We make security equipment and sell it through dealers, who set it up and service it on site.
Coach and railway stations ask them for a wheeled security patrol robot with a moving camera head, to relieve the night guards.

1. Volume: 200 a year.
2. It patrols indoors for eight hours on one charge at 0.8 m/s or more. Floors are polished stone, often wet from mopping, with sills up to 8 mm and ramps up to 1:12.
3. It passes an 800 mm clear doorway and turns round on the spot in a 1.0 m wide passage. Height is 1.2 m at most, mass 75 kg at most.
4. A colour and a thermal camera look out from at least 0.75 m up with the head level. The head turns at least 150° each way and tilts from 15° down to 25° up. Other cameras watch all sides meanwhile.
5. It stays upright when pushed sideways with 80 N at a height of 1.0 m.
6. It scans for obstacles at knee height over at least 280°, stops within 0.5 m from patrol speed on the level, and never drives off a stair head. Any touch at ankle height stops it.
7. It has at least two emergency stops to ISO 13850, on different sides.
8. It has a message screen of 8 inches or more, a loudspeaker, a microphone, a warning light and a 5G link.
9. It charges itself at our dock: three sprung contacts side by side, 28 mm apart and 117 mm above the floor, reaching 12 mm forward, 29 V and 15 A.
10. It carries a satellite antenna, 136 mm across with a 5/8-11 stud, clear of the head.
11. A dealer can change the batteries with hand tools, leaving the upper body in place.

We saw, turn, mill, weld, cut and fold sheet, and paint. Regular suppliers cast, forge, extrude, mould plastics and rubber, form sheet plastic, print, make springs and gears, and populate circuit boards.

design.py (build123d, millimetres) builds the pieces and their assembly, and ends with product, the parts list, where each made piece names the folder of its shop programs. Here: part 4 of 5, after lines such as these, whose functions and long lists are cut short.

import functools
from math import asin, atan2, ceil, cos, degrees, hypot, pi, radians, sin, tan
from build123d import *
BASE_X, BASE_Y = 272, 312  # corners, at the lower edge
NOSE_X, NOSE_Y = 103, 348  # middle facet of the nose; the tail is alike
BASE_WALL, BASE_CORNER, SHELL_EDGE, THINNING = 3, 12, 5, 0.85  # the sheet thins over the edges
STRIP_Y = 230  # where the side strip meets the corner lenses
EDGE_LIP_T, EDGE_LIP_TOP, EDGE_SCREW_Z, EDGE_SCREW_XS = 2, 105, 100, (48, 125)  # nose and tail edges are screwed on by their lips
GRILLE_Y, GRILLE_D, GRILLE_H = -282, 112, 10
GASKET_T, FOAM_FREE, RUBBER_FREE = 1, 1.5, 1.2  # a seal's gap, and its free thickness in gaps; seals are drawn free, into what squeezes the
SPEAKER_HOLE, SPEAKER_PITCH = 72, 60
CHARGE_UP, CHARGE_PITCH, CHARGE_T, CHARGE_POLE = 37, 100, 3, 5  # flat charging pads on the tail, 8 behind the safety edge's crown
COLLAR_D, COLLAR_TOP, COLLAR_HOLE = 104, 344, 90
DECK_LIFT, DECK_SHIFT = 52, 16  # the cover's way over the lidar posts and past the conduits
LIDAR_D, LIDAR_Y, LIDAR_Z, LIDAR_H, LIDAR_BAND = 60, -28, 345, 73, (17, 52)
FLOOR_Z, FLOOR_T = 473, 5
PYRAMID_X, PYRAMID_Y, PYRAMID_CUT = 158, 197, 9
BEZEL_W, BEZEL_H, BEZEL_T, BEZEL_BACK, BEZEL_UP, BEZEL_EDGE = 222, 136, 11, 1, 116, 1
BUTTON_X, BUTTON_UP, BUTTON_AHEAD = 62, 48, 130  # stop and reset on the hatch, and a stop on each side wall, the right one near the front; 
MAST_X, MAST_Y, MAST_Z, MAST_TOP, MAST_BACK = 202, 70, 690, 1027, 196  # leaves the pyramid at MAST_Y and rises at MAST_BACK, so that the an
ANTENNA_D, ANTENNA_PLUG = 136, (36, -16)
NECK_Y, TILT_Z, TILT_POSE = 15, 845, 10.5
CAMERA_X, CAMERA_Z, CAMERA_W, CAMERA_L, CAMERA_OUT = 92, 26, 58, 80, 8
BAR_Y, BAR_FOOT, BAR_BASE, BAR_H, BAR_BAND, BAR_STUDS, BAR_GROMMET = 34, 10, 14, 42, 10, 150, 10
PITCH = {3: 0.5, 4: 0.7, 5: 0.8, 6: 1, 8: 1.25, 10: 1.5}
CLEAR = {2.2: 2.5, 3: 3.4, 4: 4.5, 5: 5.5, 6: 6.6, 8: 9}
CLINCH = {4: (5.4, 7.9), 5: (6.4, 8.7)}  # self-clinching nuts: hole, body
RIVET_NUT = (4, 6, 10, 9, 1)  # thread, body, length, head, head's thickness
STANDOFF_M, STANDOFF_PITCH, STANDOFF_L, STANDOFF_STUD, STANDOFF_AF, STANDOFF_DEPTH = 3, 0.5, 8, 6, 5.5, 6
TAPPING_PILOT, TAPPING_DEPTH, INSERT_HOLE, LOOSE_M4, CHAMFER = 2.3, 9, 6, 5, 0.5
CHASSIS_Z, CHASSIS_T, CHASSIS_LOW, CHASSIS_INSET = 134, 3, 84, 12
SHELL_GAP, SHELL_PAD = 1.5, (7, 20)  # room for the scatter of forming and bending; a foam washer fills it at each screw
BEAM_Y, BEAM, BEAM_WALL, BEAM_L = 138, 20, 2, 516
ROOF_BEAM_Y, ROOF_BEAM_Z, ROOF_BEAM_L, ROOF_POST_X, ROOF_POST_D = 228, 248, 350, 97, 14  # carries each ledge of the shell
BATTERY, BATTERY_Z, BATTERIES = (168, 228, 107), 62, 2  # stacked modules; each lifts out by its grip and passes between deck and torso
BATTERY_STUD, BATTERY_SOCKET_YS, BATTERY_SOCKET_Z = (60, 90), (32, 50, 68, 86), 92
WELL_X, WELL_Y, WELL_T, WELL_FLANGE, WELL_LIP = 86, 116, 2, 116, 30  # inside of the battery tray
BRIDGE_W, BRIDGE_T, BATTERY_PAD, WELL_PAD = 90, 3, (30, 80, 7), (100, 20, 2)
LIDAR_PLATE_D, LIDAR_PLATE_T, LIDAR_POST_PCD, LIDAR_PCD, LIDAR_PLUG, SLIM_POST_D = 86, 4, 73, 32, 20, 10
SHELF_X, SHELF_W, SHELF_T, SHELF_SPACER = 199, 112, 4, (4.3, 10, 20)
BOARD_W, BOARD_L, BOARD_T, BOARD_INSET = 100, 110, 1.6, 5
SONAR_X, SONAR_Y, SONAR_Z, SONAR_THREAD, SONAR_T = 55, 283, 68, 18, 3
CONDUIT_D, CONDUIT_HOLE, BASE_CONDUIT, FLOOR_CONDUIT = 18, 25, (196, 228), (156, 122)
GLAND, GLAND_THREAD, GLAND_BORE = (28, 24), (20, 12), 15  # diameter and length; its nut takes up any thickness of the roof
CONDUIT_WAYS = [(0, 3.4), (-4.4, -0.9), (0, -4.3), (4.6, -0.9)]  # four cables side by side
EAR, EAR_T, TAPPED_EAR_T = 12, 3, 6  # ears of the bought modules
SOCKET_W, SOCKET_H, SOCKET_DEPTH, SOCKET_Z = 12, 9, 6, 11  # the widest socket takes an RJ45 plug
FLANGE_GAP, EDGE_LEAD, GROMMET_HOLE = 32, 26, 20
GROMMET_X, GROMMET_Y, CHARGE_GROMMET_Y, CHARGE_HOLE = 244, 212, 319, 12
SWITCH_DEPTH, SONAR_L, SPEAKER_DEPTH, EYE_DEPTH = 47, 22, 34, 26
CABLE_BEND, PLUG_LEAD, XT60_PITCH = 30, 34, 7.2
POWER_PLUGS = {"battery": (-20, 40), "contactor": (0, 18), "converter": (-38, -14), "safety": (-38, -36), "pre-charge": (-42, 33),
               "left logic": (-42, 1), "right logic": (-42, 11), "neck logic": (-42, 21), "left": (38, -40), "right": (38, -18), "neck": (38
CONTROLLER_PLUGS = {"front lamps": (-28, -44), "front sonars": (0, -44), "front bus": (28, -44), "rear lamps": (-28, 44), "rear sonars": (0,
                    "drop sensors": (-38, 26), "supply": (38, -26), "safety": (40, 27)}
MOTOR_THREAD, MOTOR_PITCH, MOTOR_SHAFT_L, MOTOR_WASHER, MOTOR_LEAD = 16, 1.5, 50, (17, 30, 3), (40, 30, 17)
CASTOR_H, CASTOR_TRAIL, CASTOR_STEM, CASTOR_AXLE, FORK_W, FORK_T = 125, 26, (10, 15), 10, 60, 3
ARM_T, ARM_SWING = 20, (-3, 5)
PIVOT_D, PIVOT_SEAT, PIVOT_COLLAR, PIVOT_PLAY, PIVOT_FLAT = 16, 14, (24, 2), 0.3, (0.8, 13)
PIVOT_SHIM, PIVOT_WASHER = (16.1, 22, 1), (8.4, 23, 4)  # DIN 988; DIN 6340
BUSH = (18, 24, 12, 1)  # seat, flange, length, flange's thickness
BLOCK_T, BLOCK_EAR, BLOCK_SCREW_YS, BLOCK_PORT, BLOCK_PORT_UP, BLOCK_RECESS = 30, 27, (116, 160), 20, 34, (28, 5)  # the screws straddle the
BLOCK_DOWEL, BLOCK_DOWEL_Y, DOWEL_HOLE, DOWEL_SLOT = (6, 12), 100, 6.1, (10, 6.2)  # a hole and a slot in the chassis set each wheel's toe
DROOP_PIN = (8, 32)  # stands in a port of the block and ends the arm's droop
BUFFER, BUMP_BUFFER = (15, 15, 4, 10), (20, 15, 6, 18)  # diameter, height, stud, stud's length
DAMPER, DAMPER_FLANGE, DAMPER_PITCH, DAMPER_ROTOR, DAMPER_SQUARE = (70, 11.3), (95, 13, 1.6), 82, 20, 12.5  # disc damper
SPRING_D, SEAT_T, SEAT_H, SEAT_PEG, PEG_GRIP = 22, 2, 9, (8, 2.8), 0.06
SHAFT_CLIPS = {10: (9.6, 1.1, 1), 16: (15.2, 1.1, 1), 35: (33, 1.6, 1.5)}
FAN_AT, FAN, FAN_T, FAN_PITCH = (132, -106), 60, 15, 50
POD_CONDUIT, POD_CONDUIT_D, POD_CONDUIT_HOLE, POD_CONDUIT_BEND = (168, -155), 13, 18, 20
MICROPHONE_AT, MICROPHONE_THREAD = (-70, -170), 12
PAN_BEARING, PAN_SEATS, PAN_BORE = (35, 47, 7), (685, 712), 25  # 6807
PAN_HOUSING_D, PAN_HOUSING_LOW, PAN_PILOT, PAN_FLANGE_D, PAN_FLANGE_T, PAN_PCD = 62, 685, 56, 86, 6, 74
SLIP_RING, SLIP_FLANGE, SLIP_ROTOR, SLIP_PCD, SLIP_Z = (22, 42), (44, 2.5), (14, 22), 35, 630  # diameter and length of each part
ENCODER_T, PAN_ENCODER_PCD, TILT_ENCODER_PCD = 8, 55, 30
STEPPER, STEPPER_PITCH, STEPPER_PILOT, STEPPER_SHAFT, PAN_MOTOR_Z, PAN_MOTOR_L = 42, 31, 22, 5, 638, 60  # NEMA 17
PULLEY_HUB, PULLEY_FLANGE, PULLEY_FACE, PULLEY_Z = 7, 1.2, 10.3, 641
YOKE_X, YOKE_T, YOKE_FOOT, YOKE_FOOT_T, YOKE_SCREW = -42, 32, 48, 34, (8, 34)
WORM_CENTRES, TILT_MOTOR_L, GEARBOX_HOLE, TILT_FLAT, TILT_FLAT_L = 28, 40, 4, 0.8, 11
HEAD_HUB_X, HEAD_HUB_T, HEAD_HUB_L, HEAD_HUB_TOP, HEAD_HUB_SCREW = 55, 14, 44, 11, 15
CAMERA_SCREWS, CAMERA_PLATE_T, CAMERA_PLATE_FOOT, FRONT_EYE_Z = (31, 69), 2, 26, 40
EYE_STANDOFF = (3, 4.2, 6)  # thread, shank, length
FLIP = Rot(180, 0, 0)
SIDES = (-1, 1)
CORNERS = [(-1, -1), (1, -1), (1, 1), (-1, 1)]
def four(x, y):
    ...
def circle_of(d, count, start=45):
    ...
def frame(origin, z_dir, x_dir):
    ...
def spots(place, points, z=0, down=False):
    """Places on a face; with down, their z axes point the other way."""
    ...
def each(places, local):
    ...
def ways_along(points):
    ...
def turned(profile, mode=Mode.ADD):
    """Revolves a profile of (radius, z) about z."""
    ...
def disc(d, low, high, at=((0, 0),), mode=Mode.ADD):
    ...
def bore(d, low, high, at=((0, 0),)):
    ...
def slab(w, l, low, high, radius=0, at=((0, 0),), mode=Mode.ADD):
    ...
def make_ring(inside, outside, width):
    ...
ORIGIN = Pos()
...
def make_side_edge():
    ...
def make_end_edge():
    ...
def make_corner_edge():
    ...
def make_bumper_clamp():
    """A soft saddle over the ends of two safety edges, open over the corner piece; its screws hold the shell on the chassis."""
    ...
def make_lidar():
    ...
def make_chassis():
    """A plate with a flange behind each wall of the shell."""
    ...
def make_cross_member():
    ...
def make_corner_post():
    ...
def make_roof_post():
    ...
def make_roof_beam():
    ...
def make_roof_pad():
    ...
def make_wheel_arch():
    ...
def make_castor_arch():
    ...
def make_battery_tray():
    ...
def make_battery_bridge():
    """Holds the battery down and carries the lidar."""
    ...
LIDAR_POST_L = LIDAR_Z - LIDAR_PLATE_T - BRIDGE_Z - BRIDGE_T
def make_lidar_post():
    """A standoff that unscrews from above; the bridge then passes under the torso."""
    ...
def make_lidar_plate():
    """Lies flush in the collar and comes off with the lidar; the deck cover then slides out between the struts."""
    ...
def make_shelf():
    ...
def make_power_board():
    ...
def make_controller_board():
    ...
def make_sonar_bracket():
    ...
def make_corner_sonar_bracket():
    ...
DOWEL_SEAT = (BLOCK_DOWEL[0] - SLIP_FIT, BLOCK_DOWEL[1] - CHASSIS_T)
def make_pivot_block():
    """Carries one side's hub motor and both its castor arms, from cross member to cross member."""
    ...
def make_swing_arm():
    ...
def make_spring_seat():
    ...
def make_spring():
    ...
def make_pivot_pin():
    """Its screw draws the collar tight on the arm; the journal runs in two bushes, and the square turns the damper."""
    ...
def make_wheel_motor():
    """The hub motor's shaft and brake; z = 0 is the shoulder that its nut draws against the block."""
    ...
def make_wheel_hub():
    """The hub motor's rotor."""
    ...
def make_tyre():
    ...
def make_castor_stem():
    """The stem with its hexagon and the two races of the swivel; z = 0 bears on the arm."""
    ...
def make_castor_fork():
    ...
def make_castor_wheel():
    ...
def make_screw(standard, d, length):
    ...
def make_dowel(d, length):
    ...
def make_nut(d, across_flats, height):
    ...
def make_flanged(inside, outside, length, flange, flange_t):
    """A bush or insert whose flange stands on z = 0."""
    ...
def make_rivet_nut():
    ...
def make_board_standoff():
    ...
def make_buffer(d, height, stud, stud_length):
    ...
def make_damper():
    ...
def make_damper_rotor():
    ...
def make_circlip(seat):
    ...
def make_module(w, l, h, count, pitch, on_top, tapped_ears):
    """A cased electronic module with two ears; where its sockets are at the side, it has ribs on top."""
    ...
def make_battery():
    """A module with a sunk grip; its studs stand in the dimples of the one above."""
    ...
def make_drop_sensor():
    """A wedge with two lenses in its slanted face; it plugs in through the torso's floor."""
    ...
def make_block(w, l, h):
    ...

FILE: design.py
def make_fan():
    with BuildPart() as fan:
        slab(FAN, FAN, 0, FAN_T, 4)
        bore(FAN - 3, 0, FAN_T)
        disc(FAN / 2, 0, FAN_T - 1)
        slab(FAN - 1, 3, 0, 2)
        with PolarLocations(0.34 * FAN, 7), Locations(Pos(0, 0, FAN_T / 2 + 1) * Rot(35, 0, 0)):
            Box(0.23 * FAN, 13, 1)
        bore(4.3, 0, FAN_T, FAN_SPOTS)
    return fan.part


def make_panel_unit(thread, behind, collar, height, edge=1):
    """A sensor or switch whose collar stands on the panel at z = 0, with a threaded barrel behind."""
    with BuildPart() as unit:
        disc(collar, 0, height)
        fillet(unit.edges().sort_by(Axis.Z)[-1], edge)
        disc(thread, -behind, 0)
    return unit.part


def make_rotary_switch(collar, knob):
    with BuildPart() as switch:
        add(make_panel_unit(22, SWITCH_DEPTH, collar, 8))
        slab(*knob, 8, 18, 1)
    return switch.part


def make_conduit_fitting(conduit, hole, wall, height):
    """Snaps into a wall and grips a corrugated conduit."""
    r = hole / 2
    with BuildPart() as fitting:
        turned([(conduit / 2, height), (r + 1.5, height), (r + 1.5, 0), (r - 0.05, 0), (r - 0.05, -wall - 0.1), (r + 0.6, -wall - 0.1), (r - 0.5, -wall - 4), (conduit / 2, -wall - 4)])
    return fitting.part


def make_conduit_gland():
    """Grips a corrugated conduit; its thread passes the wall."""
    with BuildPart() as gland:
        add(make_panel_unit(*GLAND_THREAD, *GLAND))
        bore(CONDUIT_D, 0, GLAND[1])
        bore(GLAND_BORE, -GLAND_THREAD[1], 0)
        bore(3, 5, GLAND[1], circle_of(GLAND[0] + 1, 12))  # flutes for the fingers
    return gland.part


def make_conduit(points, d, bend=CABLE_BEND):
    """A corrugated conduit with a plain cuff at each end."""
    with BuildLine() as way:
        FilletPolyline(*points, radius=bend)
    path = way.wire()
    ribs = round(path.length / 4.5)
    stations = [(0, d), *((7 + (path.length - 14) * k / (2 * ribs), d - 2.4 * (k % 2)) for k in range(2 * ribs + 1)), (path.length, d)]
    across = (path % 0).cross(path % 0.5)

    def skin(diameters):
        planes = [Plane(path @ (s / path.length), across.cross(path % (s / path.length)), path % (s / path.length)) for s, _ in stations]
        return Solid.make_loft([Wire.make_circle(size / 2, plane) for size, plane in zip(diameters, planes)], ruled=True)

    with BuildPart() as conduit:
        add(skin(size for _, size in stations))
        add(skin(size - 1.4 for _, size in stations), mode=Mode.SUBTRACT)
    return conduit.part


def make_charging_block():
    with BuildPart() as block:
        slab(CHARGE_PITCH + 20, 24, 0, CHARGE_T, 4)
        slab(22, 16, 0, CHARGE_POLE, 2, [(28 * k, 0) for k in (-1, 0, 1)])
        bore(CLEAR[5], 0, CHARGE_T, CHARGE_SPOTS)
    return block.part


def make_speaker():
    with BuildPart() as speaker:
        slab(78, 78, 0, 1.5, 10)
        turned([(0, 0), (35, 0), (35, 4), (20, 18), (25, 18), (25, SPEAKER_DEPTH), (0, SPEAKER_DEPTH)])
        turned([(0, 0), (33, 0), (10, 14), (0, 10)], Mode.SUBTRACT)
        bore(4, 0, 1.5, SPEAKER_SPOTS)
    return speaker.part


# ---- The parts list: each entry places a piece's copies and notes what it is
PIECES, COUNTS = {}, {}
STEEL, SHEET, MILLED = "mild steel S235", "aluminium 5052-H32", "aluminium 6061-T6"
GREY, BLACK, BLUE = "#43464f paint", "#17181a paint", "#2fa6d6 plastic"
WHEEL_DRIVE = "brushless hub servo motor 6.5 inch with rubber tyre 165 x 45, 24 V 150 W 200 rpm, 6 N m, 18 peak, with Hall sensors, 1024-line encoder and 8 N m spring brake"
PAN_DRIVE = "hybrid stepper motor NEMA 17, 60 long, 24 V 2.1 A, 0.65 N m, shaft 5 with a full-length flat"
TILT_DRIVE = "NEMA 17 stepper motor with self-locking 40:1 worm gearbox, plain hollow output 10, 5 N m"
LIGHT_BAR = "twin warning beacon 12 V 10 W with red and blue LEDs"
STOP_BUTTON = "sealed one-piece emergency stop switch for a 22 hole, two NC contacts"
ISOLATOR_SWITCH = "battery isolator switch 22 mm, 100 A, with auxiliary contact"
VIDEO_CAMERA = "4K network camera 12 V 6 W with four flood lamps"
THERMAL_CAMERA = "thermal network camera 12 V 3 W with germanium lens"
EYE_CAMERA = "flush wide-angle HD network camera 12 V 2 W"
LIDAR = "360 degree lidar scanner 12 V 6 W, Ethernet, with a switching output for its near field"
CASTOR = "swivel castor with treaded rubber wheel 100 x 50, height 125, offset 26, sealed ball bearings, stem M10 x 15 with thread lock, 80 kg"
DAMPER_UNIT = "rotary disc damper 70, silicone oil, both ways, 8.7 N m at 20 rpm, square socket 12.5"
SLIP_RING_UNIT = "capsule slip ring 22 with flange: gigabit Ethernet, six 5 A and six signal circuits"


def listed(name, part, places, **words):
    PIECES[name], COUNTS[name] = words, len(places)
    return [place * part for place in places]


def made(name, part, places, material, finish, **words):
    return listed(name, part, places, folder=name.lower().replace(" ", "_"), material=material, finish=finish, **words)


def bought(name, part, places, what, material, finish, grams, **words):
    return listed(name, part, places, bought=what, material=material, finish=finish, grams=grams, **words)


def screws(name, standard, d, length, places, **words):
    size = f"{d}x{length}" if standard == "TAPPING" else f"M{d}x{length} with nylon patch"  # DIN 267-28: locks the thread and leaves ABS unharmed
    return listed(name, make_screw(standard, d, length), places, bought=f"{standard} {size}", **words)


def modules(name, table, on=ORIGIN):
    size, grams, what, places = table[name]
    words = {"threads": threads(spots(ORIGIN, [(s * (size[0] + EAR) / 2, 0) for s in SIDES], down=True), 4, TAPPED_EAR_T)} if table is TORSO_MODULES else {}
    return bought(name, make_module(*size, table is CHASSIS_MODULES, bool(words)), each([on], places), what, "aluminium", "black paint", grams, **words)


def threads(places, d, length, male=False, pitch=None):
    """Threads that run down each place's z axis."""
    return [{"male": male, "d": d, "pitch": pitch or PITCH[d], "from": list(p.position), "to": list((p * Pos(0, 0, -length)).position)} for p in places]


def panel_nuts(name, places, d, wall, pitch=1.5):
    return bought(name, make_nut(d, d + 5, 4), at(places, -wall, True), f"panel nut M{d} x {pitch}", "PA6", "black plastic", 2, threads=threads([FLIP], d, 4, pitch=pitch))


def clinch_nuts(name, d, places):
    return listed(name, make_flanged(d, CLINCH[d][0], 0.9, CLINCH[d][1], 2), places, bought=f"CLINCH M{d}")


def circlips(name, seat, places):
    return bought(name, make_circlip(seat), places, f"shaft circlip DIN 471 {seat} x {SHAFT_CLIPS[seat][2]}", "spring steel", "blackened steel", round(seat * seat / 300, 1), flexible=True)


def buffers(name, places, size, grams):
    return bought(name, make_buffer(*size), places, "rubber buffer {} x {}, stud M{} x {}, thread lock".format(*size), "rubber NR", "black rubber", grams, threads=threads([ORIGIN], *size[2:], True))


def dowels(name, size, places):
    return listed(name, make_dowel(*size), places, bought="ISO2338 {}x{}".format(*size))


def at(places, z, down=False):
    return each(places, spots(ORIGIN, [(0, 0)], z, down))


def every(*names):
    return [f"{name}-{k + 1}" for name in names for k in range(COUNTS[name])]


def share(k, parts, *names):
    """The copies of these pieces that belong to the k-th of several like groups."""
    return [copy for name in names for i, copy in enumerate(every(name)) if i * parts // COUNTS[name] == k]


def joined(name, to, how):
    hosts = every(to)
    return [[copy, hosts[k * len(hosts) // COUNTS[name]], how] for k, copy in enumerate(every(name))]


def step(copies, way, travel=40):
    return {"put": copies, "from": list(way.z_axis.direction if isinstance(way, Location) else way), "travel": travel}


def one_by_one(name, places, travel=30, behind=False):
    return [step([copy], place * FLIP if behind else place, travel) for copy, place in zip(every(name), places)]


def group(name, first, steps, way, travel):
    return [{"group": name, "steps": [{"put": first}, *steps]}, step([f"@{name}"], way, travel)]


UP, DOWN = (0, 0, 1), (0, 0, -1)
CORNER_NAMES = ["front right", "front left", "rear left", "rear right"]
SIDE_NAMES = ["right", "left"]


def arm_steps(k):
    """Builds the k-th castor arm and hangs it in its block."""
    own, inward, out = functools.partial(share, k, len(PIVOTS)), PIVOTS[k], PIVOTS[k] * FLIP
    return [
        step(own("Pivot bush")[:1], out), step(own("Pivot bush")[1:], inward),
        *group(f"arm {k + 1}", own("Swing arm"), [
            step(own("Droop pin"), inward), step(own("Bump buffer"), ARMS[k] * BUMP_PAD), step([f"Spring seat-{k + 1}"], UP),
            step(own("Pivot pin"), inward), step(own("Pivot washer"), out), step(own("Pivot screw"), out), step(own("Pivot set screw"), DOWN, 20),
            step(own("Castor stem", "Castor fork", "Castor wheel"), DOWN, 70),
        ], out, 60),
        step(own("Pivot shim"), inward), step(own("Pivot circlip"), inward),
    ]


def drive_unit_steps(k):
    """Builds one side's block with its two arms, its motor and its dampers, and offers it up against the springs."""
    own, inward = functools.partial(share, k, len(BLOCKS)), BLOCKS[k]
    arms = [n for n, (sx, _) in enumerate(CORNERS) if sx == SIDES[k]]
    return group(f"drive unit {k + 1}", own("Pivot block"), [
        step(own("Block dowel"), UP), *arm_steps(arms[0]), *arm_steps(arms[1]),
        step(own("Wheel motor", "Wheel hub", "Tyre"), DOWN, 110), step(own("Wheel washer"), inward), step(own("Wheel nut"), inward),
        *[step(share(n, len(PIVOTS), *names), inward) for n in arms for names in (("Damper", "Damper rotor"), ("Damper screw",))],
    ], DOWN, 150)


def assembly_order():
    head_up, head_down, forward, back = HEAD, HEAD * FLIP, HEAD * FACE, HEAD * FACE * FLIP
    left, right, eyes = (1, 0, 0), (-1, 0, 0), each([HEAD], EYES)
    order = [{"put": every("Chassis")}, *one_by_one("Small chassis nut", CHASSIS_NUTS[4], 10), *one_by_one("Chassis nut", CHASSIS_NUTS[5], 10)]
    order += [step(every("Cross member"), UP), step(every("Shelf nut", "Chassis grommet"), UP)]
    order += [step(every("Wheel arch", "Castor arch"), UP), step(every("Spring seat")[len(PIVOTS):], DOWN), step(every("Spring"), DOWN, 70)]
    order += [step(every("Roof post", "Corner post"), UP), step(every("Roof post screw", "Post screw", "Corner sonar bracket"), DOWN), step(every("Sonar screw")[4:], DOWN)]
    order += one_by_one("Ultrasonic sensor", ALL_SONARS)[4:] + one_by_one("Sonar nut", ALL_SONARS, 25, True)[4:]
    order += [*drive_unit_steps(0), *drive_unit_steps(1), step(every("Block screw"), UP)]
    for k, end in enumerate(BOTH_ENDS):
        order += group(f"sonars {k + 1}", share(k, 2, "Sonar bracket"), [step(share(k, 4, "Ultrasonic sensor"), end * SONARS[0]), step(share(k, 4, "Sonar nut"), end * SONARS[0] * FLIP)], DOWN, 80)
    order += [
        step(every("Sonar screw")[:4], DOWN), step(every("Battery tray"), UP, 120), step(every("Tray screw"), UP), *one_by_one("Tray pad", WELL_PADS, 10),
        *one_by_one("Battery", BATTERY_PLACES, 120), *group("bridge", every("Battery bridge"), [step(every("Bridge nut", "Battery pad"), DOWN)], UP, 160), step(every("Bridge screw", "Lidar post"), UP),
        step(every("Shelf spacer"), UP), step(every("Shelf"), UP), step(every("Shelf screw"), UP),
        step(every(*CHASSIS_MODULES, *SHELF_MODULES), UP), step(every("Base module screw"), UP),
        step(every("Board standoff"), UP), step(every("Controller board", "Power board"), UP), step(every("Board screw"), UP),
        step(every("Roof beam"), UP), step(every("Roof beam screw"), UP), step(every("Roof pad"), UP),
        *group("base cover", every("Base shell"), [
            step(every("Deck insert"), DOWN), *one_by_one("Edge insert", EDGE_SCREWS, 15, True), *one_by_one("Shell pad", SHELL_FIXINGS, 15, True),
            *[s for k, out in enumerate(corner.x_axis.direction for corner in CORNER_FRAMES) for s in group(f"lamp {k + 1}", share(k, 4, "Light box"), [step(share(k, 4, "Corner lamp"), out)], -out, 30)],
            *[step([lens], corner.x_axis.direction) for lens, corner in zip(("Right lens-1", "Left lens-1", "Right lens-2", "Left lens-2"), CORNER_FRAMES)],
            *one_by_one("Side strip", [RIGHT_WALL, LEFT_WALL]), *one_by_one("Side safety edge", [RIGHT_WALL, LEFT_WALL]), *one_by_one("End safety edge", [BASE_WALLS[7], TAIL_WALL]),
            *[step([edge], corner.x_axis.direction) for edge, corner in zip(every("Corner safety edge"), CORNER_FRAMES)],
            step(every("Grille gasket"), GRILLE), step(every("Speaker grille"), GRILLE), step(every("Speaker"), GRILLE * FLIP), step(every("Speaker screw"), GRILLE), step(every("Speaker nut"), GRILLE * FLIP),
            step(every("Isolator", "Brake release switch"), ISOLATOR, 60), step(every("Switch nut")[:2], ISOLATOR * FLIP, 60),
            step(every("Base conduit fitting"), ISOLATOR), step(every("Conduit nut"), ISOLATOR * FLIP, 15),
        ], UP, 350),
        *[step([clamp], corner.x_axis.direction) for clamp, corner in zip(every("Bumper clamp"), CORNER_FRAMES)], *one_by_one("Clamp screw", CLAMP_SCREWS), *one_by_one("Edge screw", EDGE_SCREWS),
        step(every("Charging contacts"), CHARGER), step(every("Charging screw"), CHARGER), step(every("Deck gasket"), UP, 70), step(every("Deck spacer"), UP),
    ]
    for k, strut in enumerate(STRUTS):
        own = functools.partial(share, k, 4)
        order += group(f"strut {k + 1}", own("Strut foot"), [step(own("Strut tube"), strut.x_axis.direction), step(own("Strut blade"), strut * BLADE_BACK), step(own("Strut cover"), strut * BLADE_BACK)], UP, 40)
    order += [
        step(every("Foot screw"), UP, 60),
        *group("torso floor", every("Torso floor"), [
            step(every("Neck post", "Skirt post"), UP), step(every("Neck post screw", "Skirt post screw"), DOWN), step(every(*TORSO_MODULES, "Fan"), UP), step(every("Torso module screw", "Fan screw"), DOWN),
            step(every("Microphone", "Drop sensor", "Floor conduit fitting", "Pod conduit fitting"), DOWN), step(every("Microphone nut"), UP), step(every("Drop sensor screw"), DOWN),
        ], UP, 60),
        step(every("Strut screw"), UP),
        *group("skirt", every("Skirt"), [
            *[s for k, pod in enumerate(("Right pod", "Left pod")) for s in group(pod.lower(), every(pod), [step(share(k, 2, "Panel antenna"), PODS[k] * FLIP), step(share(k, 2, "Pod insert"), KNUCKLES[k] * FLIP)], KNUCKLES[k], 30)],
            *[s for k in range(2) for s in group(f"pod bracket {k + 1}", share(k, 2, "Pod bracket"), [step(share(k, 2, "Pod bracket nut"), UP)], DOWN, 40)],
            *one_by_one("Pod screw", KNUCKLE_HOLES, 50, True),
        ], UP, 270),
        step(every("Waist plate"), UP, 170), step(every("Skirt screw"), UP), step(every("Pod bracket screw"), DOWN, 20),
        {"put": every("Right strut conduit", "Left strut conduit", "Right pod conduit", "Left pod conduit"), "in_place": "threaded"}, {"put": every("Cable tie"), "in_place": "tied"},
        *group("pan unit", every("Pan housing"), [
            step(every("Neck plate"), UP), step(every("Pan housing screw"), DOWN),
            *group("pan shaft", every("Pan shaft"), [step(share(1, 2, "Pan bearing inner ring", "Pan bearing outer ring"), DOWN, 90), step(every("Pan spacer"), DOWN, 80)], UP, 100),
            step(share(0, 2, "Pan bearing inner ring", "Pan bearing outer ring"), DOWN, 60), step(every("Pan shaft circlip"), DOWN, 60),
            step(every("Pan encoder", "Pan encoder ring"), DOWN, 60), step(every("Pan encoder screw"), DOWN), step(every("Shaft pulley"), DOWN), step(every("Shaft pulley screw"), left, 15),
            *group("pan drive", every("Motor cradle"), [step(every("Pan motor", "Pan motor shaft"), DOWN), step(every("Pan motor screw"), UP), step(every("Motor pulley"), UP),
                                                      step(every("Motor pulley screw"), Rot(0, 0, MOTOR_PHASE).x_axis.direction, 10)], DOWN, 90),
            {"put": every("Pan belt"), "in_place": "wound"}, step(every("Cradle screw"), DOWN),
            *group("slip ring", every("Slip ring bracket"), [step(every("Slip ring", "Slip ring rotor"), UP, 60), step(every("Slip ring screw", "Slip ring bush"), UP)], DOWN, 40), step(every("Slip bracket screw"), DOWN),
            step(every("Mast block"), DOWN), step(every("Mast block screw", "Pan stop screw"), UP), step(every("Pan buffer"), UP),
        ], UP, 160),
        step(every("Neck plate screw"), UP),
        *group("pyramid", every("Pyramid"), [
            *group("display", every("Bezel"), [step(every("Display"), BEZEL * FLIP), step(every("Display pad"), BEZEL * FLIP), step(every("Bezel back"), BEZEL * FLIP)], BEZEL, 30),
            step(every("Bezel screw"), BEZEL * FLIP, 15), step(every("Hatch insert"), HATCH * FLIP, 15),
            step(["Stop button-3", "Stop button head-3"], RIGHT_STOP, 60), step(["Switch nut-4"], RIGHT_STOP * FLIP, 60),
        ], UP, 200),
        step(["Stop button-1", "Stop button head-1"], SIDE_STOP, 60),
        {"put": ["Switch nut-3"], "path": [SIDE_STOP.z_axis.direction * -SWITCH_DEPTH, (0, 60, 0), (-BUTTON_X, 0, 0), (0, PYRAMID_Y, 0)]},
        step(every("Pyramid screw"), UP), step(every("Mast"), left, 80), step(every("Mast screw"), UP, 60), step(every("Mast set screw"), DOWN, 15),
        *group("turntable", every("Turntable"), [step(every("Pan stop pin"), DOWN)], UP, 40), step(every("Turntable screw"), UP),
        *group("bellows", every("Lower frame"), [step(every("Bellows"), UP), step(every("Upper frame"), head_up)], UP, 40), step(every("Lower frame screw"), UP, 120),
        *group("tilt unit", every("Yoke"), [
            *[step(share(k, 2, "Tilt bearing inner ring", "Tilt bearing outer ring"), way) for k, way in enumerate((right, left))],
            step(every("Tilt shaft"), left, 130), step(["Tilt circlip-1"], right), step(["Tilt circlip-2"], left, 80), step(every("Tolerance ring"), left, 80),
            step(every("Tilt gearbox", "Tilt motor", "Tilt gearbox output"), left, 80), step(every("Tilt gearbox screw"), right, 50), *one_by_one("Tilt buffer", each([YOKE], TILT_STOPS)),
            step(every("Tilt encoder", "Tilt encoder ring"), left), step(every("Tilt encoder screw"), left),
        ], UP, 130),
        step(every("Yoke screw"), UP, 130),
        *group("head floor", every("Head floor"), [
            step(every("Head tray"), head_down), step(every("Nape screw"), head_down),
            *group("face", every("Camera plate"), [step(every("Chin nut"), head_up, 10), step(every("Clinch standoff"), forward), step(every("Front camera"), back), step(every("Front camera screw"), back),
                                                 step(every("Face window"), forward), step(every("Face rim"), forward), step(every("Rim screw"), back), step(every("Camera hood"), forward)], forward, 50),
            step(every("Chin screw"), head_down), step(every("Video camera", "Video lens", "Flood lamp"), back, 30), step(every("Thermal camera", "Thermal lens"), back, 30),
            step(every("Camera screw"), head_down), step(every("Camera switch"), head_up), step(every("Head module screw"), head_up),
        ], head_up, 80),
        step(every("Upper frame screw"), head_up), step(["Head hub-1"], right, 20), step(["Head hub-2"], left, 20), step(every("Head hub screw", "Head set screw"), head_up),
        *group("hood", every("Head hood"), [
            *[s for k in range(len(HOOD_SPOTS)) for s in group(f"hood block {k + 1}", [f"Hood block-{k + 1}"], [step([f"Hood insert-{k + 1}"], head_down)], head_down, 40)],
            *one_by_one("Camera gasket", eyes), step(every("Light bar gasket", "Hood grommet"), head_up),
            *[step(share(k, 3, "Panoramic camera", "Panoramic lens"), eye) for k, eye in enumerate(eyes)], *one_by_one("Camera nut", eyes, 30, True),
            step(every("Light bar", "Red lens", "Blue lens"), head_up), step(every("Light bar screw"), head_down),
        ], head_up, 130),
        step(every("Hood screw"), head_down, 20),
        step(every("Satellite antenna"), UP),  # overhangs the hood's rear corner
        # The service covers go on last, and come off with the rest of the robot whole
        *group("hatch", every("Hatch"), [step(["Stop button-2", "Stop button head-2"], HATCH, 60), step(every("Reset button"), HATCH, 60), step(every("Button nut"), HATCH * FLIP, 60)], HATCH, 70),
        step(every("Hatch screw"), HATCH),
        {"put": every("Deck cover"), "path": [(0, 0, 25), (0, -DECK_SHIFT, 0), (0, 0, DECK_LIFT - 25), (2 * BASE_X, 0, 0)]},
        *[{"put": [screw], "path": [(0, 0, 20), (0, -y / 2, 0), (x, 0, 0)]} for screw, (x, y) in zip(every("Deck screw"), DECK_SPOTS) if abs(x) > NOSE_X],
        *[{"put": [screw], "path": [(0, 0, 40), (0, y, 0)]} for screw, (x, y) in zip(every("Deck screw"), DECK_SPOTS) if abs(x) < NOSE_X],
        *group("lidar", every("Lidar plate"), [step(every("Lidar", "Lidar window"), UP), step(every("Lidar screw"), DOWN), step(every("Collar gasket"), DOWN)], UP, 20),
        *[{"put": [screw], "path": [(0, 0, 20), (10 * x, 0, 0)]} for screw, (x, _) in zip(every("Lidar plate screw"), LIDAR_POST_SPOTS)],
    ]
    return order


def cable(d, *route, finish="black rubber", bend=CABLE_BEND):
    """A cable along corner points, which are rounded; a name says which body carries the points after it."""
    points, bodies, body = [], [], "base"
    for item in route:
        if isinstance(item, str):
            body = item
        else:
            points.append(item.position if isinstance(item, Location) else Vector(item))
            bodies.append(body)
    way = ways_along(points)
    half = [0, *(tan(radians(a.get_angle(b) / 2)) for a, b in zip(way, way[1:])), 0]
    room = [((b - a).length - 0.5) / (h + g) for a, b, h, g in zip(points, points[1:], half, half[1:])]
    through = [[bodies[0], points[0], way[0]]]
    for k in range(1, len(way)):
        back = half[k] * min(bend, room[k - 1], room[k])
        through += [[bodies[k], points[k] - way[k - 1] * back, way[k - 1]], [bodies[k], points[k] + way[k] * back, way[k]]]
    return {"d": d, "finish": finish, "through": [*through, [bodies[-1], points[-1], way[-1]]]}


def socket(name, k, copy=0):
    size, _, _, places = (CHASSIS_MODULES | SHELF_MODULES | TORSO_MODULES | HEAD_MODULES)[name]
    return places[copy] * module_sockets(*size, name in CHASSIS_MODULES)[k] * Pos(0, 0, -SOCKET_DEPTH)


def terminal(switch, x=0, y=0):
    return switch * Pos(x, y, -SWITCH_DEPTH) * FLIP


def ahead(place, length=PLUG_LEAD):
    return (place * Pos(0, 0, length)).position


def rise(place, z, *via, straight=PLUG_LEAD):
    """From a terminal to the height z, and on at that height."""
    way, lead = place.z_axis.direction, ahead(place, straight)
    start = [ahead(place, (z - place.position.Z) / way.Z)] if abs(way.Z) > 0.9 else [lead, Vector(lead.X, lead.Y, z)] if abs(z - lead.Z) > 1 else [lead]
    return [place.position, *start, *(Vector(x, y, z) for x, y in via)]


def link(d, a, b, z, *via, straight=PLUG_LEAD, **words):
    return cable(d, *rise(a, z, *via, straight=straight), *rise(b, z, straight=straight)[::-1], **words)


def up_conduit(side, k, low, high):
    """The way of the k-th of four cables in a strut's conduit, from the height low to the height high."""
    points, shift = [], Vector(CONDUIT_WAYS[k])
    way = ways_along(STRUT_CONDUITS[side])
    for point, before, after in zip(STRUT_CONDUITS[side], [way[0], *way], way):
        shift -= before * (shift.dot(before + after) / before.dot(before + after))
        points.append(point + shift)
    return [points[0] + way[0] * ((low - points[0].Z) / way[0].Z), *points[1:], Vector(points[2].X, points[2].Y, high)]


def slip_ring_lead(k, rotor=False):
    """Where the k-th of four cables leaves the slip ring: under its stator, or over its rotor."""
    return spots(NECK, circle_of(7, 4), SLIP_Z + (SLIP_ROTOR[1] if rotor else -SLIP_RING[1]), not rotor)[k]


def power(name, x=0):
    return BOARDS[1] * Pos(*POWER_PLUGS[name], BOARD_T) * Pos(x, 0)


def control(name):
    return BOARDS[0] * Pos(*CONTROLLER_PLUGS[name], BOARD_T)


def driver(side, name):
    return socket("Wheel driver", ["torque off", "supply", "sensors", "motor", "logic", "bus in", "bus out"].index(name), side)


def supply_cables():
    battery = lambda k, n: BATTERY_PLACES[k] * BATTERY_SOCKETS[n] * Pos(0, 0, -SOCKET_DEPTH)
    fuse, busbar = (functools.partial(socket, name) for name in ("Main fuse", "Minus busbar"))
    upper, red = BATTERY_Z + BATTERY[2] + BATTERY_SOCKET_Z, {"finish": "red plastic"}
    dock = lambda x, up, z: [CHARGER * Pos(-x, up), (x, CHARGE_GROMMET_Y + up, CHARGER.position.Z + up), (x, CHARGE_GROMMET_Y + up, z)]
    return [
        link(6, battery(0, 3), fuse(3), 200, (112, 138), **red),
        link(6, battery(1, 3), fuse(2), upper, (112, 138), **red),
        link(6, fuse(1), terminal(ISOLATOR, -5), 198, **red),
        cable(6, *rise(terminal(ISOLATOR, 5), 198, (134, 256)), *rise(power("battery", -XT60_PITCH / 2), 232, (134, 150))[::-1], **red),
        link(6, battery(0, 2), busbar(3), 189, (128, 160), (76, 212), straight=50),
        cable(6, *rise(battery(1, 2), upper, (124, 150), straight=44), *rise(busbar(2), 226, (64, 204))[::-1]),
        link(6, busbar(1), power("battery", XT60_PITCH / 2), 219, (150, 150)),
        link(6, power("contactor", -XT60_PITCH / 2), socket("Contactor", 1), 246, (100, 150), **red),
        link(6, power("contactor", XT60_PITCH / 2), socket("Contactor", 2), 253, (100, 150), **red),
        link(7, power("chopper"), socket("Brake chopper", 0), 240),
        link(7, power("converter"), socket("Converter", 2), 230, (70, -190)),
        cable(4, *dock(2.2, -1.5, 184), *rise(socket("Charge fuse", 1), 184)[::-1], **red),
        link(4, socket("Charge fuse", 0), fuse(0), 184, **red),
        cable(4, *dock(-2.2, -1.5, 184), *rise(busbar(0), 184)[::-1]),
        cable(3, *dock(0, 2, 204), *rise(terminal(ISOLATOR, 0, 7), 204)[::-1], bend=18),
        cable(3, *rise(terminal(ISOLATOR, 0, -7), 206, (72, 240)), *rise(battery(1, 1), upper, (132, 66), (132, 156))[::-1]),
        link(4, driver(1, "bus out"), battery(0, 0), 220, (135, -135)),
        cable(4, battery(0, 1), ahead(battery(0, 1)), ahead(battery(1, 0)), battery(1, 0)),
        link(4, socket("Converter", 0), socket("Controller fuse", 0), 205),
        link(4, socket("Controller fuse", 1), control("supply"), 218, (-125, -150)),
        link(7, socket("Converter", 1), socket("Torso fuse", 0), 208),
    ]


def drive_cables():
    relay, brakes = (functools.partial(socket, name) for name in ("Safety relay", "Brake relay"))
    runs = [link(4, relay(9), brakes(3), 222, (-104, -130), (-104, 130)), link(4, driver(0, "bus in"), driver(1, "bus in"), 227), link(4, control("front bus"), driver(0, "bus out"), 222)]
    runs.append(link(4, brakes(0), terminal(BRAKE_KEY), brakes(0).position.Z, (-140, 262)))
    for k, (name, s) in enumerate(zip(SIDE_NAMES, SIDES)):
        to_brakes = [(s * 136, 95, 164), (s * 136, 138, 176), *[(-110, 138, 176)] * k, (-140, 157, 193)]
        for d, shift, end, via in [
            (6, (0, -3), driver(k, "motor"), [(s * 126, -80, 164), (s * 126, -163, 193)]),
            (4, (3 * s, 2), driver(k, "sensors"), [(s * 134, -80, 164), (s * 134, -156, 193)]),
            (3, (-2 * s, 3), brakes(1 + k), to_brakes),
        ]:
            start = MOTOR_LEADS[k].position + shift
            runs.append(cable(d, start, (start.X, start.Y, via[0][2]), *via, (end.position.X, *via[-1][1:]), end))
        across = [(120, -136), (-120, -136)] * (1 - k)
        runs += [link(7, power(name), driver(k, "supply"), 237, *across), link(3, power(f"{name} logic"), driver(k, "logic"), 244, *across)]
        runs.append(link(3, relay((1, 8)[k]), driver(k, "torque off"), 216))
    return runs

def base_cables():
    relay = functools.partial(socket, "Safety relay")
    edges, lamps, sonars = at(EDGE_HOLES, 0, True), each(LAMPS, LAMP_LEADS), at(ALL_SONARS, -SONAR_L, True)
    corners = each(CORNER_LEADS, spots(ORIGIN, [(0, 1.7 * s) for s in SIDES], -0.5, True))
    runs = [
        link(4, power("safety"), relay(6), 222, (110, -120)),
        link(3, power("pre-charge"), relay(10), 212, (124, 10), (104, -130)),
        link(4, relay(7), socket("Contactor", 0), 226, (-98, -130), (-98, 130)),
        link(4, relay(4), control("safety"), 232, (-130, -130)),
        *[cable(3, end, ahead(end, 30), (2 * s - GROMMET_X + 24, -GROMMET_Y - 52, 116), (2 * s - GROMMET_X, -GROMMET_Y, 116), *rise(relay(2 * k), 205, (2 * s - GROMMET_X, -GROMMET_Y))[::-1])
          for k, (s, end) in enumerate(zip(SIDES, (corners[1], edges[1])))],
        *[cable(3, edge, ahead(edge, (EDGE_LEAD - 2) / tan(radians(45 - CHEEK_ANGLE / 2))), corner) for edge, corner in zip(edges, corners) if edge is not edges[1]],
    ]
    for end, sy in zip(("front", "rear"), SIDES):
        near = lambda places, x, y: min(places, key=lambda p: hypot(p.position.X - x, p.position.Y - sy * y))
        outer_right, right, left, outer_left = (near(sonars, x, SONAR_Y) for x in (-BASE_X, -SONAR_X, SONAR_X, BASE_X))
        feed, tips = near(lamps, -BASE_X, STRIP_Y), [near(lamps, sx * NOSE_X, NOSE_Y) for sx in SIDES]
        climb = lambda sonar, shift, x, z: [Pos(shift, 0) * sonar, ahead(Pos(shift, 0) * sonar, 22), (x, sy * (GROMMET_Y + 3), 116), (x, sy * (GROMMET_Y + 3), z)]
        runs += [
            link(3, control(f"{end} lamps"), feed, feed.position.Z, straight=20),
            link(3, *tips, tips[0].position.Z, (-60, sy * 332), (60, sy * 332), straight=16),
            cable(3, *climb(outer_right, -4, -GROMMET_X - 2, 232), *rise(control(f"{end} sonars"), 232)[::-1]),
            cable(3, Pos(5, 0) * right, ahead(Pos(5, 0) * right, 12), ahead(Pos(-5, 0) * left, 12), Pos(-5, 0) * left),
            *[cable(3, *climb(outer, -4 * s, s * (GROMMET_X - 2), 190), *climb(inner, 5 * s, 2 * s, 190)[::-1]) for s, outer, inner in zip(SIDES, (outer_right, outer_left), (right, left))],
        ]
    return runs


def torso_cables():
    fuse, switch, neck = (functools.partial(socket, name) for name in ("Fuse block", "Network switch", "Neck driver"))
    navigation, video, router, amplifier = (functools.partial(socket, name) for name in ("Navigation computer", "Video computer", "Router", "Amplifier"))
    lidar, display = Pos(0, LIDAR_Y, LIDAR_Z + SOCKET_DEPTH) * FLIP, BEZEL * Pos(0, 0, BEZEL_BACK + GASKET_T + SOCKET_DEPTH) * FLIP
    cliffs = [[Pos(2 * s, 0) * place for s in SIDES] for place in at(CLIFFS, SOCKET_DEPTH, True)]
    plug, beside = Vector(MAST_X, MAST_BACK, MAST_TOP - 10) + ANTENNA_PLUG, AERIAL_HOLE.position.Y
    outside = MAST_X + MAST_Y - beside  # the antenna's cable follows the outside of the mast's bend
    between = lambda a, b, *via: cable(4, a, ahead(a, 24), *via, ahead(b, 24), b)
    return [
        cable(5, *rise(power("neck"), 228, (250, 60)), *up_conduit(1, 2, 228, 521), *rise(neck(6), 521)[::-1]),
        cable(3, *rise(power("neck logic"), 224, (176, 100)), *up_conduit(1, 3, 224, 526), *rise(neck(7), 526)[::-1]),
        cable(4, *rise(control("rear bus"), 212, (-125, 134), (125, 134)), *up_conduit(1, 1, 212, 515), (135, 40, 515), *rise(neck(5), 515)[::-1]),
        cable(7, *rise(socket("Torso fuse", 1), 240, (118, -130), (134, 0), (150, 180)), *up_conduit(1, 0, 240, 508), (132, 40, 520), (100, -20, 545), *rise(fuse(7), 545)[::-1]),
        cable(5, *rise(lidar, 303, (0, 45), (-110, 70)), (-150, 160, 236), *up_conduit(0, 2, 236, 521), (-135, 40, 521), *rise(switch(0), 521)[::-1]),
        cable(3, *rise(lidar * Pos(4.2, 0), 303, (0, -100)), *rise(socket("Safety relay", 3), 284, (-15, -135))[::-1]),
        cable(3, *rise(control("drop sensors"), 222), *up_conduit(0, 3, 222, 500), (-80, 182, 510), *rise(cliffs[3][0], 510)[::-1]),
        link(3, cliffs[3][1], cliffs[2][0], 504), link(3, cliffs[2][1], cliffs[1][1], 513, (70, 160), (68, -162)), link(3, cliffs[1][0], cliffs[0][1], 504),
        cable(5, *rise(socket("Safety relay", 5), 210, (-112, -140), (-112, 150)), *up_conduit(0, 1, 210, 512), (-105, 128, 548), ahead(terminal(REAR_STOP, 5), 30), terminal(REAR_STOP, 5)),
        between(terminal(REAR_STOP, -5), terminal(RESET, 5)), between(terminal(RESET, -5), terminal(SIDE_STOP, 5)),
        between(terminal(SIDE_STOP, -5), terminal(RIGHT_STOP), (62, -124, 590)),
        cable(4, *rise(GRILLE * Pos(0, 0, -BASE_WALL - SPEAKER_DEPTH) * FLIP, 214, (-105, -150), (-105, 150)), *up_conduit(0, 0, 214, 515), *rise(amplifier(3), 515)[::-1]),
        link(4, fuse(0), FANS[0] * Pos(0, -FAN / 2, FAN_T / 2) * Rot(90, 0, 0), 516),
        link(4, fuse(1), switch(5), 536, (-50, -140), (-68, -70)),
        cable(4, *rise(fuse(2), 540, (-20, 110)), *rise(router(2), 516, (12, 165))[::-1]),
        link(4, fuse(3), navigation(0), 534),
        link(4, fuse(4), video(1), 546),
        link(4, fuse(6), amplifier(0), 540, (40, 0)),
        link(4, fuse(8), FANS[1] * Pos(0, -FAN / 2, FAN_T / 2) * Rot(90, 0, 0), 516),
        link(5, switch(4), navigation(1), 552),
        link(5, switch(2), video(3), 534),
        cable(5, *rise(switch(1), 548, (-30, 110)), *rise(router(1), 521, (-12, 165))[::-1]),
        link(4, neck(0), navigation(3), 534),
        link(4, video(2), amplifier(1), 531, (-40, 120)),
        link(3, Pos(*MICROPHONE_AT, FLOOR_Z + MICROPHONE_THREAD), amplifier(2), 510, (-68, 130)),
        cable(5, *rise(video(0), 560), (20, -60, 600), ahead(display, 40), display),
        link(4, neck(1), PAN_MOTOR * Pos(0, -STEPPER / 2, 8 - PAN_MOTOR_L) * Rot(90, 0, 0), 559),
        link(3, neck(4), NECK * Rot(0, 0, 45) * Pos(PAN_HOUSING_D / 2, 0, PAN_HOUSING_LOW - ENCODER_T / 2) * Rot(0, 90, 0), 570),
        *[link(d, source, slip_ring_lead(k), z) for k, (d, source, z) in enumerate([(3, neck(3), 566), (5, switch(3), 562), (4, fuse(5), 552), (4, neck(2), 562)])],
        *[cable(5, *way[:-1], (way[-1].X, way[-1].Y, 506), (s * 176, -50, 506), (s * 176, 150, 506), (s * 110, 180, 521), *rise(router(3 * k), 521)[::-1], bend=POD_CONDUIT_BEND) for k, (s, way) in enumerate(zip(SIDES, POD_LOOPS))],
        cable(4, plug, plug - (0, 0, 12), (outside, MAST_BACK, plug.Z - 50), (outside, MAST_BACK, MAST_Z + 35), (outside, MAST_BACK - 35, MAST_Z), (outside, beside, MAST_Z), (101, beside, MAST_Z), (101, beside, MAST_Z - 20), (85, beside, 640), *rise(navigation(2), 575, (70, -30))[::-1]),
    ]


def head_cables():
    inside = lambda points: ["head", *(HEAD * Pos(Vector(p)) for p in points)]
    switch = functools.partial(socket, "Camera switch")
    up_neck = lambda k: ["neck", *rise(slip_ring_lead(k, True), TABLE_TOP + 14 + 2 * k)]
    motor = YOKE * Pos(STEPPER / 2 - WORM_CENTRES, 8 - STEPPER / 2 - TILT_MOTOR_L, YOKE_T + STEPPER - 12) * Rot(0, 90, 0)
    encoder = YOKE * Pos(20, 0, YOKE_T + STEPPER + ENCODER_T / 2) * Rot(0, 90, 0)
    video, thermal = spots(FACE, CAMERA_SPOTS, SOCKET_DEPTH - CAMERA_L, True)
    left, rear, right = at(EYES, SOCKET_DEPTH - EYE_DEPTH, True)
    loads = [(0, left, 60), (1, thermal, 60), (2, FACE * Pos(0, FRONT_EYE_Z, -EYE_STANDOFF[2] - 20) * FLIP, 75), (5, BAR * Pos(0, 0, BAR_FOOT) * FLIP, 62), (6, rear, 68), (7, video, 60), (8, right, 60)]
    loop = lambda k, x: [(x, NECK_Y + 40, TABLE_TOP + 45), *inside(rise(switch(k), 50, (x, 26))[::-1])]  # slack for the tilt
    return [
        cable(4, *up_neck(3), ahead(motor, 30) - (0, 0, 28), ahead(motor, 30), motor),
        cable(3, *up_neck(0), ahead(encoder, 14) - (0, 0, 80), ahead(encoder, 14), encoder),
        cable(4, *up_neck(2), *loop(4, 0)),
        cable(5, *up_neck(1), *loop(3, 12)),
        *[cable(4, *inside(rise(switch(k), z) + rise(load, z)[::-1])) for k, load, z in loads],
    ]


if __name__ == "__main__":
    eyes, face, bezel = each([HEAD], EYES), HEAD * FACE, BEZEL * Pos(0, 0, BEZEL_BACK)
    video, thermal = spots(face, CAMERA_SPOTS)
    lidar, tilt_gearbox = Pos(0, LIDAR_Y, 0), YOKE * Pos(0, 0, YOKE_T)
    motor_pulley, shaft_pulley = PAN_MOTOR * Pos(0, 0, PULLEY_Z - PAN_MOTOR_Z) * Rot(0, 0, MOTOR_PHASE), NECK * Pos(0, 0, PULLEY_Z)
    radial = lambda r: Pos(r, 0, PULLEY_HUB / 2) * Rot(0, 90, 0)
    pan_seats = [NECK * Pos(0, 0, z) for z in PAN_SEATS]
    tilt_seats = [YOKE * FLIP, tilt_gearbox]
    head_hubs = [HEAD * frame((s * HEAD_HUB_X, 0, 0), (1, 0, 0), (0, 1, 0)) for s in SIDES]
    mast_block = frame((*MAST_SCREW, MAST_Z), (1, 0, 0), (0, 1, 0))
    lower_seats, upper_seats = each(ARMS, [ARM_SEAT]), spots(ORIGIN, SPRING_SPOTS, CHASSIS_Z, True)
    insert = ("flanged knurled brass insert M4 for plastic sheet", "brass", "brass", 1)
    insert_part, insert_thread = make_flanged(4, INSERT_HOLE + 0.04, 2.8, 9, 1.2), threads([Pos(0, 0, 1.2)], 4, 4)
    assembly = Compound(children=[
        *made("Chassis", make_chassis(), [ORIGIN], STEEL, BLACK),  # Chassis
        *made("Cross member", make_cross_member(), [Pos(0, s * BEAM_Y, CHASSIS_TOP + BEAM / 2) for s in SIDES], STEEL, BLACK),  # Cross member
        *clinch_nuts("Small chassis nut", 4, CHASSIS_NUTS[4]),  # Small chassis nut
        *clinch_nuts("Chassis nut", 5, CHASSIS_NUTS[5]),  # Chassis nut
        *bought("Shelf nut", make_rivet_nut(), each(SHELVES, spots(ORIGIN, SHELF_SPOTS, -RIVET_NUT[4] - SHELF_SPACER[2])), "blind rivet nut M4, flat head, sheet 0.5-3, steel", "steel", "zinc steel", 1.4, threads=threads([Pos(0, 0, -5.5)], 4, 4.5)),  # Shelf nut
        *bought("Chassis grommet", make_conduit_fitting(14, GROMMET_HOLE, CHASSIS_T, 2), spots(ORIGIN, GROMMET_SPOTS, CHASSIS_TOP), "snap-in cable grommet 14, for a 20 hole", "TPE", "black rubber", 2),  # Chassis grommet
        *made("Corner post", make_corner_post(), at(STRUTS, CHASSIS_TOP), MILLED, "aluminium"),  # Corner post
        *screws("Post screw", "ISO4762", 8, 20, at(STRUTS, CHASSIS_Z, True)),  # Post screw
        *made("Wheel arch", make_wheel_arch(), spots(ORIGIN, WHEEL_ARCH_SPOTS, CHASSIS_TOP), "ABS", "black plastic"),  # Wheel arch
        *made("Castor arch", make_castor_arch(), CASTOR_ARCHES, "ABS", "black plastic"),  # Castor arch
        *made("Roof post", make_roof_post(), spots(ORIGIN, four(ROOF_POST_X, ROOF_BEAM_Y), CHASSIS_TOP), MILLED, "aluminium"),  # Roof post
        *screws("Roof post screw", "ISO4762", 6, 16, spots(ORIGIN, four(ROOF_POST_X, ROOF_BEAM_Y), CHASSIS_Z, True)),  # Roof post screw
        *made("Roof beam", make_roof_beam(), ROOF_BEAMS, "aluminium 6063-T6", "aluminium"),  # Roof beam
        *screws("Roof beam screw", "ISO4762", 6, 16, each(ROOF_BEAMS, spots(ORIGIN, ROOF_POST_SPOTS, BEAM_WALL - BEAM / 2))),  # Roof beam screw
        *bought("Roof pad", make_roof_pad(), ROOF_BEAMS, "self-adhesive EPDM foam strip 14 x 5, squeezed to 3.5", "foam", "black rubber", 3),  # Roof pad
        *bought("Shell pad", make_ring(*SHELL_PAD, SHELL_GAP), at(SHELL_FIXINGS, -BASE_WALL, True), "self-adhesive EPDM foam washer 7 x 20 x 2.5, squeezed to 1.5", "foam", "black rubber", 0.2),  # Shell pad
        *made("Pivot block", make_pivot_block(), BLOCKS, MILLED, "aluminium"),  # Pivot block
        *dowels("Block dowel", BLOCK_DOWEL, at(each(BLOCKS, BLOCK_DOWELS), -DOWEL_SEAT[1])),  # Block dowel
        *screws("Block screw", "ISO4762", 8, 20, at(each(BLOCKS, BLOCK_THREADS), CHASSIS_T)),  # Block screw
        *made("Pivot pin", make_pivot_pin(), PIVOTS, "stainless steel 303", "steel"),  # Pivot pin
        *bought("Pivot washer", make_ring(*PIVOT_WASHER), at(PIVOTS, -ARM_T, True), "hardened thick washer DIN 6340 M8, 8.4 x 23 x 4", "steel", "blackened steel", 11),  # Pivot washer
        *screws("Pivot screw", "ISO4762", 8, 20, at(PIVOTS, -ARM_T - PIVOT_WASHER[2], True)),  # Pivot screw
        *bought("Pivot shim", make_ring(*PIVOT_SHIM), at(PIVOTS, PIVOT_CLIP, True), "shim washer DIN 988 16 x 22 x 1", "stainless steel 304", "steel", 1.4),  # Pivot shim
        *circlips("Pivot circlip", PIVOT_D, at(PIVOTS, PIVOT_CLIP)),  # Pivot circlip
        *screws("Pivot set screw", "ISO4026", 5, 10, each(PIVOTS, [Pos(PIVOT_SEAT / 2 - PIVOT_FLAT[0] + 10, 0, -ARM_T / 2) * Rot(0, 90, 0)])),  # Pivot set screw
        *made("Swing arm", make_swing_arm(), ARMS, MILLED, "aluminium"),  # Swing arm
        *bought("Pivot bush", make_flanged(PIVOT_D + 0.06, BUSH[0], BUSH[2] - BUSH[3], BUSH[1], BUSH[3]), each(PIVOTS, [Pos(0, 0, PIVOT_GAP) * FLIP, Pos(0, 0, PIVOT_END - BLOCK_RECESS[1])]), "flanged plain bush 16 x 18 x 12, flange 24, plastic", "PA6-GF30", "dark grey plastic", 1.2),  # Pivot bush
        *buffers("Bump buffer", each(ARMS, [BUMP_PAD]), BUMP_BUFFER, 13),  # Bump buffer
        *dowels("Droop pin", DROOP_PIN, [Pos((arm * DROOP_PIN_AT).position - arm.position) * pivot * Pos(0, 0, -ARM_T) for arm, pivot in zip(ARMS, PIVOTS)]),  # Droop pin
        *made("Spring seat", make_spring_seat(), lower_seats + upper_seats, "acetal (POM)", "black plastic"),  # Spring seat
        *made("Spring", make_spring(), at(lower_seats[:4], SEAT_T), "spring steel", "steel"),  # Spring
        *bought("Damper", make_damper(), DAMPERS, DAMPER_UNIT, "steel", "zinc steel", 108),  # Damper
        *bought("Damper rotor", make_damper_rotor(), DAMPERS, DAMPER_UNIT, "PA6-GF30", "black plastic", 4),  # Damper rotor
        *screws("Damper screw", "ISO4762", 6, 12, each(DAMPERS, spots(ORIGIN, DAMPER_SPOTS, DAMPER_FLANGE[2]))),  # Damper screw
        *bought("Wheel motor", make_wheel_motor(), MOTORS, WHEEL_DRIVE, "steel", "black paint", 2250, threads=threads([Pos(0, 0, -BLOCK_T)], MOTOR_THREAD, MOTOR_SHAFT_L - BLOCK_T, True, MOTOR_PITCH)),  # Wheel motor
        *bought("Wheel hub", make_wheel_hub(), at(MOTORS, TYRE_Z), WHEEL_DRIVE, "aluminium", "black paint", 1150),  # Wheel hub
        *bought("Tyre", make_tyre(), at(MOTORS, TYRE_Z), WHEEL_DRIVE, "rubber NR", "black rubber", 350),  # Tyre
        *listed("Wheel washer", make_ring(*MOTOR_WASHER), at(MOTORS, -BLOCK_T, True), bought="ISO7089 M16"),  # Wheel washer
        *listed("Wheel nut", make_nut(MOTOR_THREAD, 24, 14.8), at(MOTORS, -BLOCK_T - MOTOR_WASHER[2], True), bought="ISO4032 M16x1.5 with nylon patch"),  # Wheel nut
        *bought("Castor stem", make_castor_stem(), CASTORS, CASTOR, "steel", "zinc steel", 100, threads=threads([Pos(0, 0, CASTOR_STEM[1])], *CASTOR_STEM, True)),  # Castor stem
        *bought("Castor fork", make_castor_fork(), CASTORS, CASTOR, "steel", "black paint", 250),  # Castor fork
        *bought("Castor wheel", make_castor_wheel(), each(CASTORS, [CASTOR_AXLE_AT]), CASTOR, "rubber NR", "black rubber", 370),  # Castor wheel
        *made("Sonar bracket", make_sonar_bracket(), BOTH_ENDS, SHEET, BLACK),  # Sonar bracket
        *made("Corner sonar bracket", make_corner_sonar_bracket(), CORNER_BRACKETS, SHEET, BLACK),  # Corner sonar bracket
        *screws("Sonar screw", "ISO4762", 4, 10, each(BOTH_ENDS, spots(ORIGIN, SONAR_BRACKET_SPOTS, CHASSIS_Z - SONAR_T, True)) + each(CORNER_BRACKETS, spots(ORIGIN, CORNER_BRACKET_SPOTS, CHASSIS_Z - SONAR_T, True))),  # Sonar screw
        *bought("Ultrasonic sensor", make_panel_unit(SONAR_THREAD, SONAR_L, 23, 8), ALL_SONARS, "ultrasonic sensor M18, range 1.5 m, 12 V, RS485", "PBT-GF30", "black plastic", 20, threads=threads([ORIGIN], SONAR_THREAD, SONAR_L, True, 1)),  # Ultrasonic sensor
        *panel_nuts("Sonar nut", ALL_SONARS, SONAR_THREAD, SONAR_T, 1),  # Sonar nut
        *bought("Drop sensor", make_drop_sensor(), CLIFFS, "infrared time-of-flight floor sensor, range 4 m, 250 Hz, 12 V, RS485", "ABS", "black plastic", 14),  # Drop sensor
        *screws("Drop sensor screw", "ISO7380", 4, 8, at(CLIFF_THREADS, EAR_T), finish="blackened steel"),  # Drop sensor screw
        *made("Battery tray", make_battery_tray(), [ORIGIN], SHEET, BLACK),  # Battery tray
        *screws("Tray screw", "ISO4762", 5, 8, spots(ORIGIN, WELL_SPOTS, CHASSIS_TOP + WELL_T)),  # Tray screw
        *bought("Tray pad", make_block(*WELL_PAD), WELL_PADS, "self-adhesive EPDM foam strip 20 x 3, squeezed to 2", "foam", "black rubber", 1),  # Tray pad
        *bought("Battery", make_battery(), BATTERY_PLACES, "stackable lithium iron phosphate battery 25.6 V 30 Ah with protection board, thermistor, charge gauge, dock pilot input and CAN", "ABS", "blue plastic", 6100),  # Battery
        *bought("Battery pad", make_block(*BATTERY_PAD), spots(lidar, [(s * 60, 0) for s in SIDES], BRIDGE_Z, True), "self-adhesive EPDM foam strip 30 x 10, squeezed to 7", "foam", "black rubber", 3),  # Battery pad
        *made("Battery bridge", make_battery_bridge(), [lidar], SHEET, "aluminium"),  # Battery bridge
        *screws("Bridge screw", "ISO4762", 5, 12, spots(ORIGIN, BRIDGE_SPOTS, CHASSIS_TOP + WELL_T + BRIDGE_T)),  # Bridge screw
        *bought("Lidar post", make_lidar_post(), spots(lidar, LIDAR_POST_SPOTS, BRIDGE_Z + BRIDGE_T), f"male-female hexagon standoff M4 x {LIDAR_POST_L} + 8, 8 across flats, steel", "steel", "zinc steel", 23, threads=threads([ORIGIN], 4, 8, True) + threads([Pos(0, 0, LIDAR_POST_L)], 4, 10)),  # Lidar post
        *clinch_nuts("Bridge nut", 4, spots(lidar, LIDAR_POST_SPOTS, BRIDGE_Z, True)),  # Bridge nut
        *made("Lidar plate", make_lidar_plate(), at([lidar], LIDAR_Z), MILLED, "black anodised aluminium"),  # Lidar plate
        *screws("Lidar plate screw", "ISO10642", 4, 10, spots(lidar, LIDAR_POST_SPOTS, LIDAR_Z), finish="blackened steel"),  # Lidar plate screw
        *bought("Collar gasket", make_ring(LIDAR_PLATE_D + 0.04, LIDAR_PLATE_D + FOAM_FREE * (COLLAR_HOLE - LIDAR_PLATE_D), LIDAR_PLATE_T), at([lidar], LIDAR_Z, True), "self-adhesive EPDM foam tape 4 x 3, squeezed to 2", "foam", "black rubber", 0.6),  # Collar gasket
        *bought("Lidar", make_lidar(), at([lidar], LIDAR_Z), LIDAR, "aluminium", "aluminium", 380, threads=threads(spots(ORIGIN, LIDAR_SPOTS, down=True), 3, 7)),  # Lidar
        *bought("Lidar window", make_ring(LIDAR_D - 6, LIDAR_D - 1, LIDAR_BAND[1] - LIDAR_BAND[0]), at([lidar], LIDAR_Z + LIDAR_BAND[0]), LIDAR, "PC", "#14607f plastic", 20),  # Lidar window
        *screws("Lidar screw", "ISO4762", 3, 10, spots(lidar, LIDAR_SPOTS, LIDAR_Z - LIDAR_PLATE_T, True)),  # Lidar screw
        *made("Shelf", make_shelf(), SHELVES, SHEET, "aluminium"),  # Shelf
        *bought("Shelf spacer", make_ring(*SHELF_SPACER), each(SHELVES, spots(ORIGIN, SHELF_SPOTS, down=True)), "aluminium spacer 4.3 x 10 x 20", "aluminium", "aluminium", 3.5),  # Shelf spacer
        *screws("Shelf screw", "ISO4762", 4, 35, each(SHELVES, spots(ORIGIN, SHELF_SPOTS, SHELF_T))),  # Shelf screw
        *modules("Contactor", CHASSIS_MODULES),  # Contactor
        *modules("Main fuse", CHASSIS_MODULES),  # Main fuse
        *modules("Charge fuse", CHASSIS_MODULES),  # Charge fuse
        *modules("Minus busbar", CHASSIS_MODULES),  # Minus busbar
        *modules("Converter", CHASSIS_MODULES),  # Converter
        *modules("Controller fuse", CHASSIS_MODULES),  # Controller fuse
        *modules("Safety relay", CHASSIS_MODULES),  # Safety relay
        *modules("Torso fuse", CHASSIS_MODULES),  # Torso fuse
        *modules("Brake relay", SHELF_MODULES),  # Brake relay
        *modules("Brake chopper", SHELF_MODULES),  # Brake chopper
        *modules("Wheel driver", SHELF_MODULES),  # Wheel driver
        *screws("Base module screw", "ISO4762", 4, 10, ears(CHASSIS_MODULES | SHELF_MODULES, EAR_T)),  # Base module screw
        *bought("Board standoff", make_board_standoff(), each(SHELVES, spots(ORIGIN, BOARD_SPOTS, SHELF_T)), "male-female hexagon standoff M3 x 8 + 6, 5.5 across flats, brass", "brass", "brass", 1.8, threads=threads([Pos(0, 0, -0.75)], 3, 5.25, True) + threads([Pos(0, 0, STANDOFF_L)], 3, 6)),  # Board standoff
        *made("Controller board", make_controller_board(), BOARDS[:1], "FR4", "green plastic"),  # Controller board
        *made("Power board", make_power_board(), BOARDS[1:], "FR4", "green plastic"),  # Power board
        *screws("Board screw", "ISO4762", 3, 6, each(BOARDS, spots(ORIGIN, BOARD_SPOTS, BOARD_T))),  # Board screw
        *made("Base shell", make_base_shell(), [ORIGIN], "ABS", GREY),  # Base shell
        *made("Light box", make_light_box(), LAMPS, "ABS", "white plastic"),  # Light box
        *bought("Corner lamp", make_corner_lamp(), LAMPS, "self-adhesive dotless COB RGB LED strip 10 x 175, 12 V 1.5 W", "silicone", "white plastic", 4),  # Corner lamp
        *made("Left lens", make_left_lens(), BOTH_ENDS, "acrylic", "#e2b4f5 plastic"),  # Left lens
        *made("Right lens", make_right_lens(), BOTH_ENDS, "acrylic", "#e2b4f5 plastic"),  # Right lens
        *made("Side strip", make_side_strip(), each([RIGHT_WALL, LEFT_WALL], [Pos(0, STRIP_UP)]), "acrylic", "#35a9dc plastic"),  # Side strip
        *bought("Side safety edge", make_side_edge(), [RIGHT_WALL, LEFT_WALL], "self-adhesive safety edge switch, D section 13, 580 long", "rubber EPDM", "black rubber", 85),  # Side safety edge
        *bought("End safety edge", make_end_edge(), BOTH_ENDS, "self-adhesive safety edge switch, D section 13 with a fixing lip, 510 long", "rubber EPDM", "black rubber", 85),  # End safety edge
        *bought("Edge insert", insert_part, at(EDGE_SCREWS, -BASE_WALL, True), *insert, threads=insert_thread),  # Edge insert
        *screws("Edge screw", "ISO7380", 4, 8, at(EDGE_SCREWS, EDGE_LIP_T)),  # Edge screw
        *bought("Corner safety edge", make_corner_edge(), CORNER_FRAMES, "active corner piece for safety edge switch, D section 13 x 17, two leads, self-adhesive", "rubber EPDM", "black rubber", 9),  # Corner safety edge
        *made("Bumper clamp", make_bumper_clamp(), CORNER_FRAMES, "TPU", "black plastic"),  # Bumper clamp
        *screws("Clamp screw", "ISO7380", 5, 16, CLAMP_SCREWS),  # Clamp screw

        *bought("Grille gasket", make_ring(SPEAKER_HOLE + 30, GRILLE_D, FOAM_FREE * GASKET_T), [GRILLE], "self-adhesive EPDM foam ring 102 x 112 x 1.5, squeezed to 1", "foam", "black rubber", 0.4),  # Grille gasket
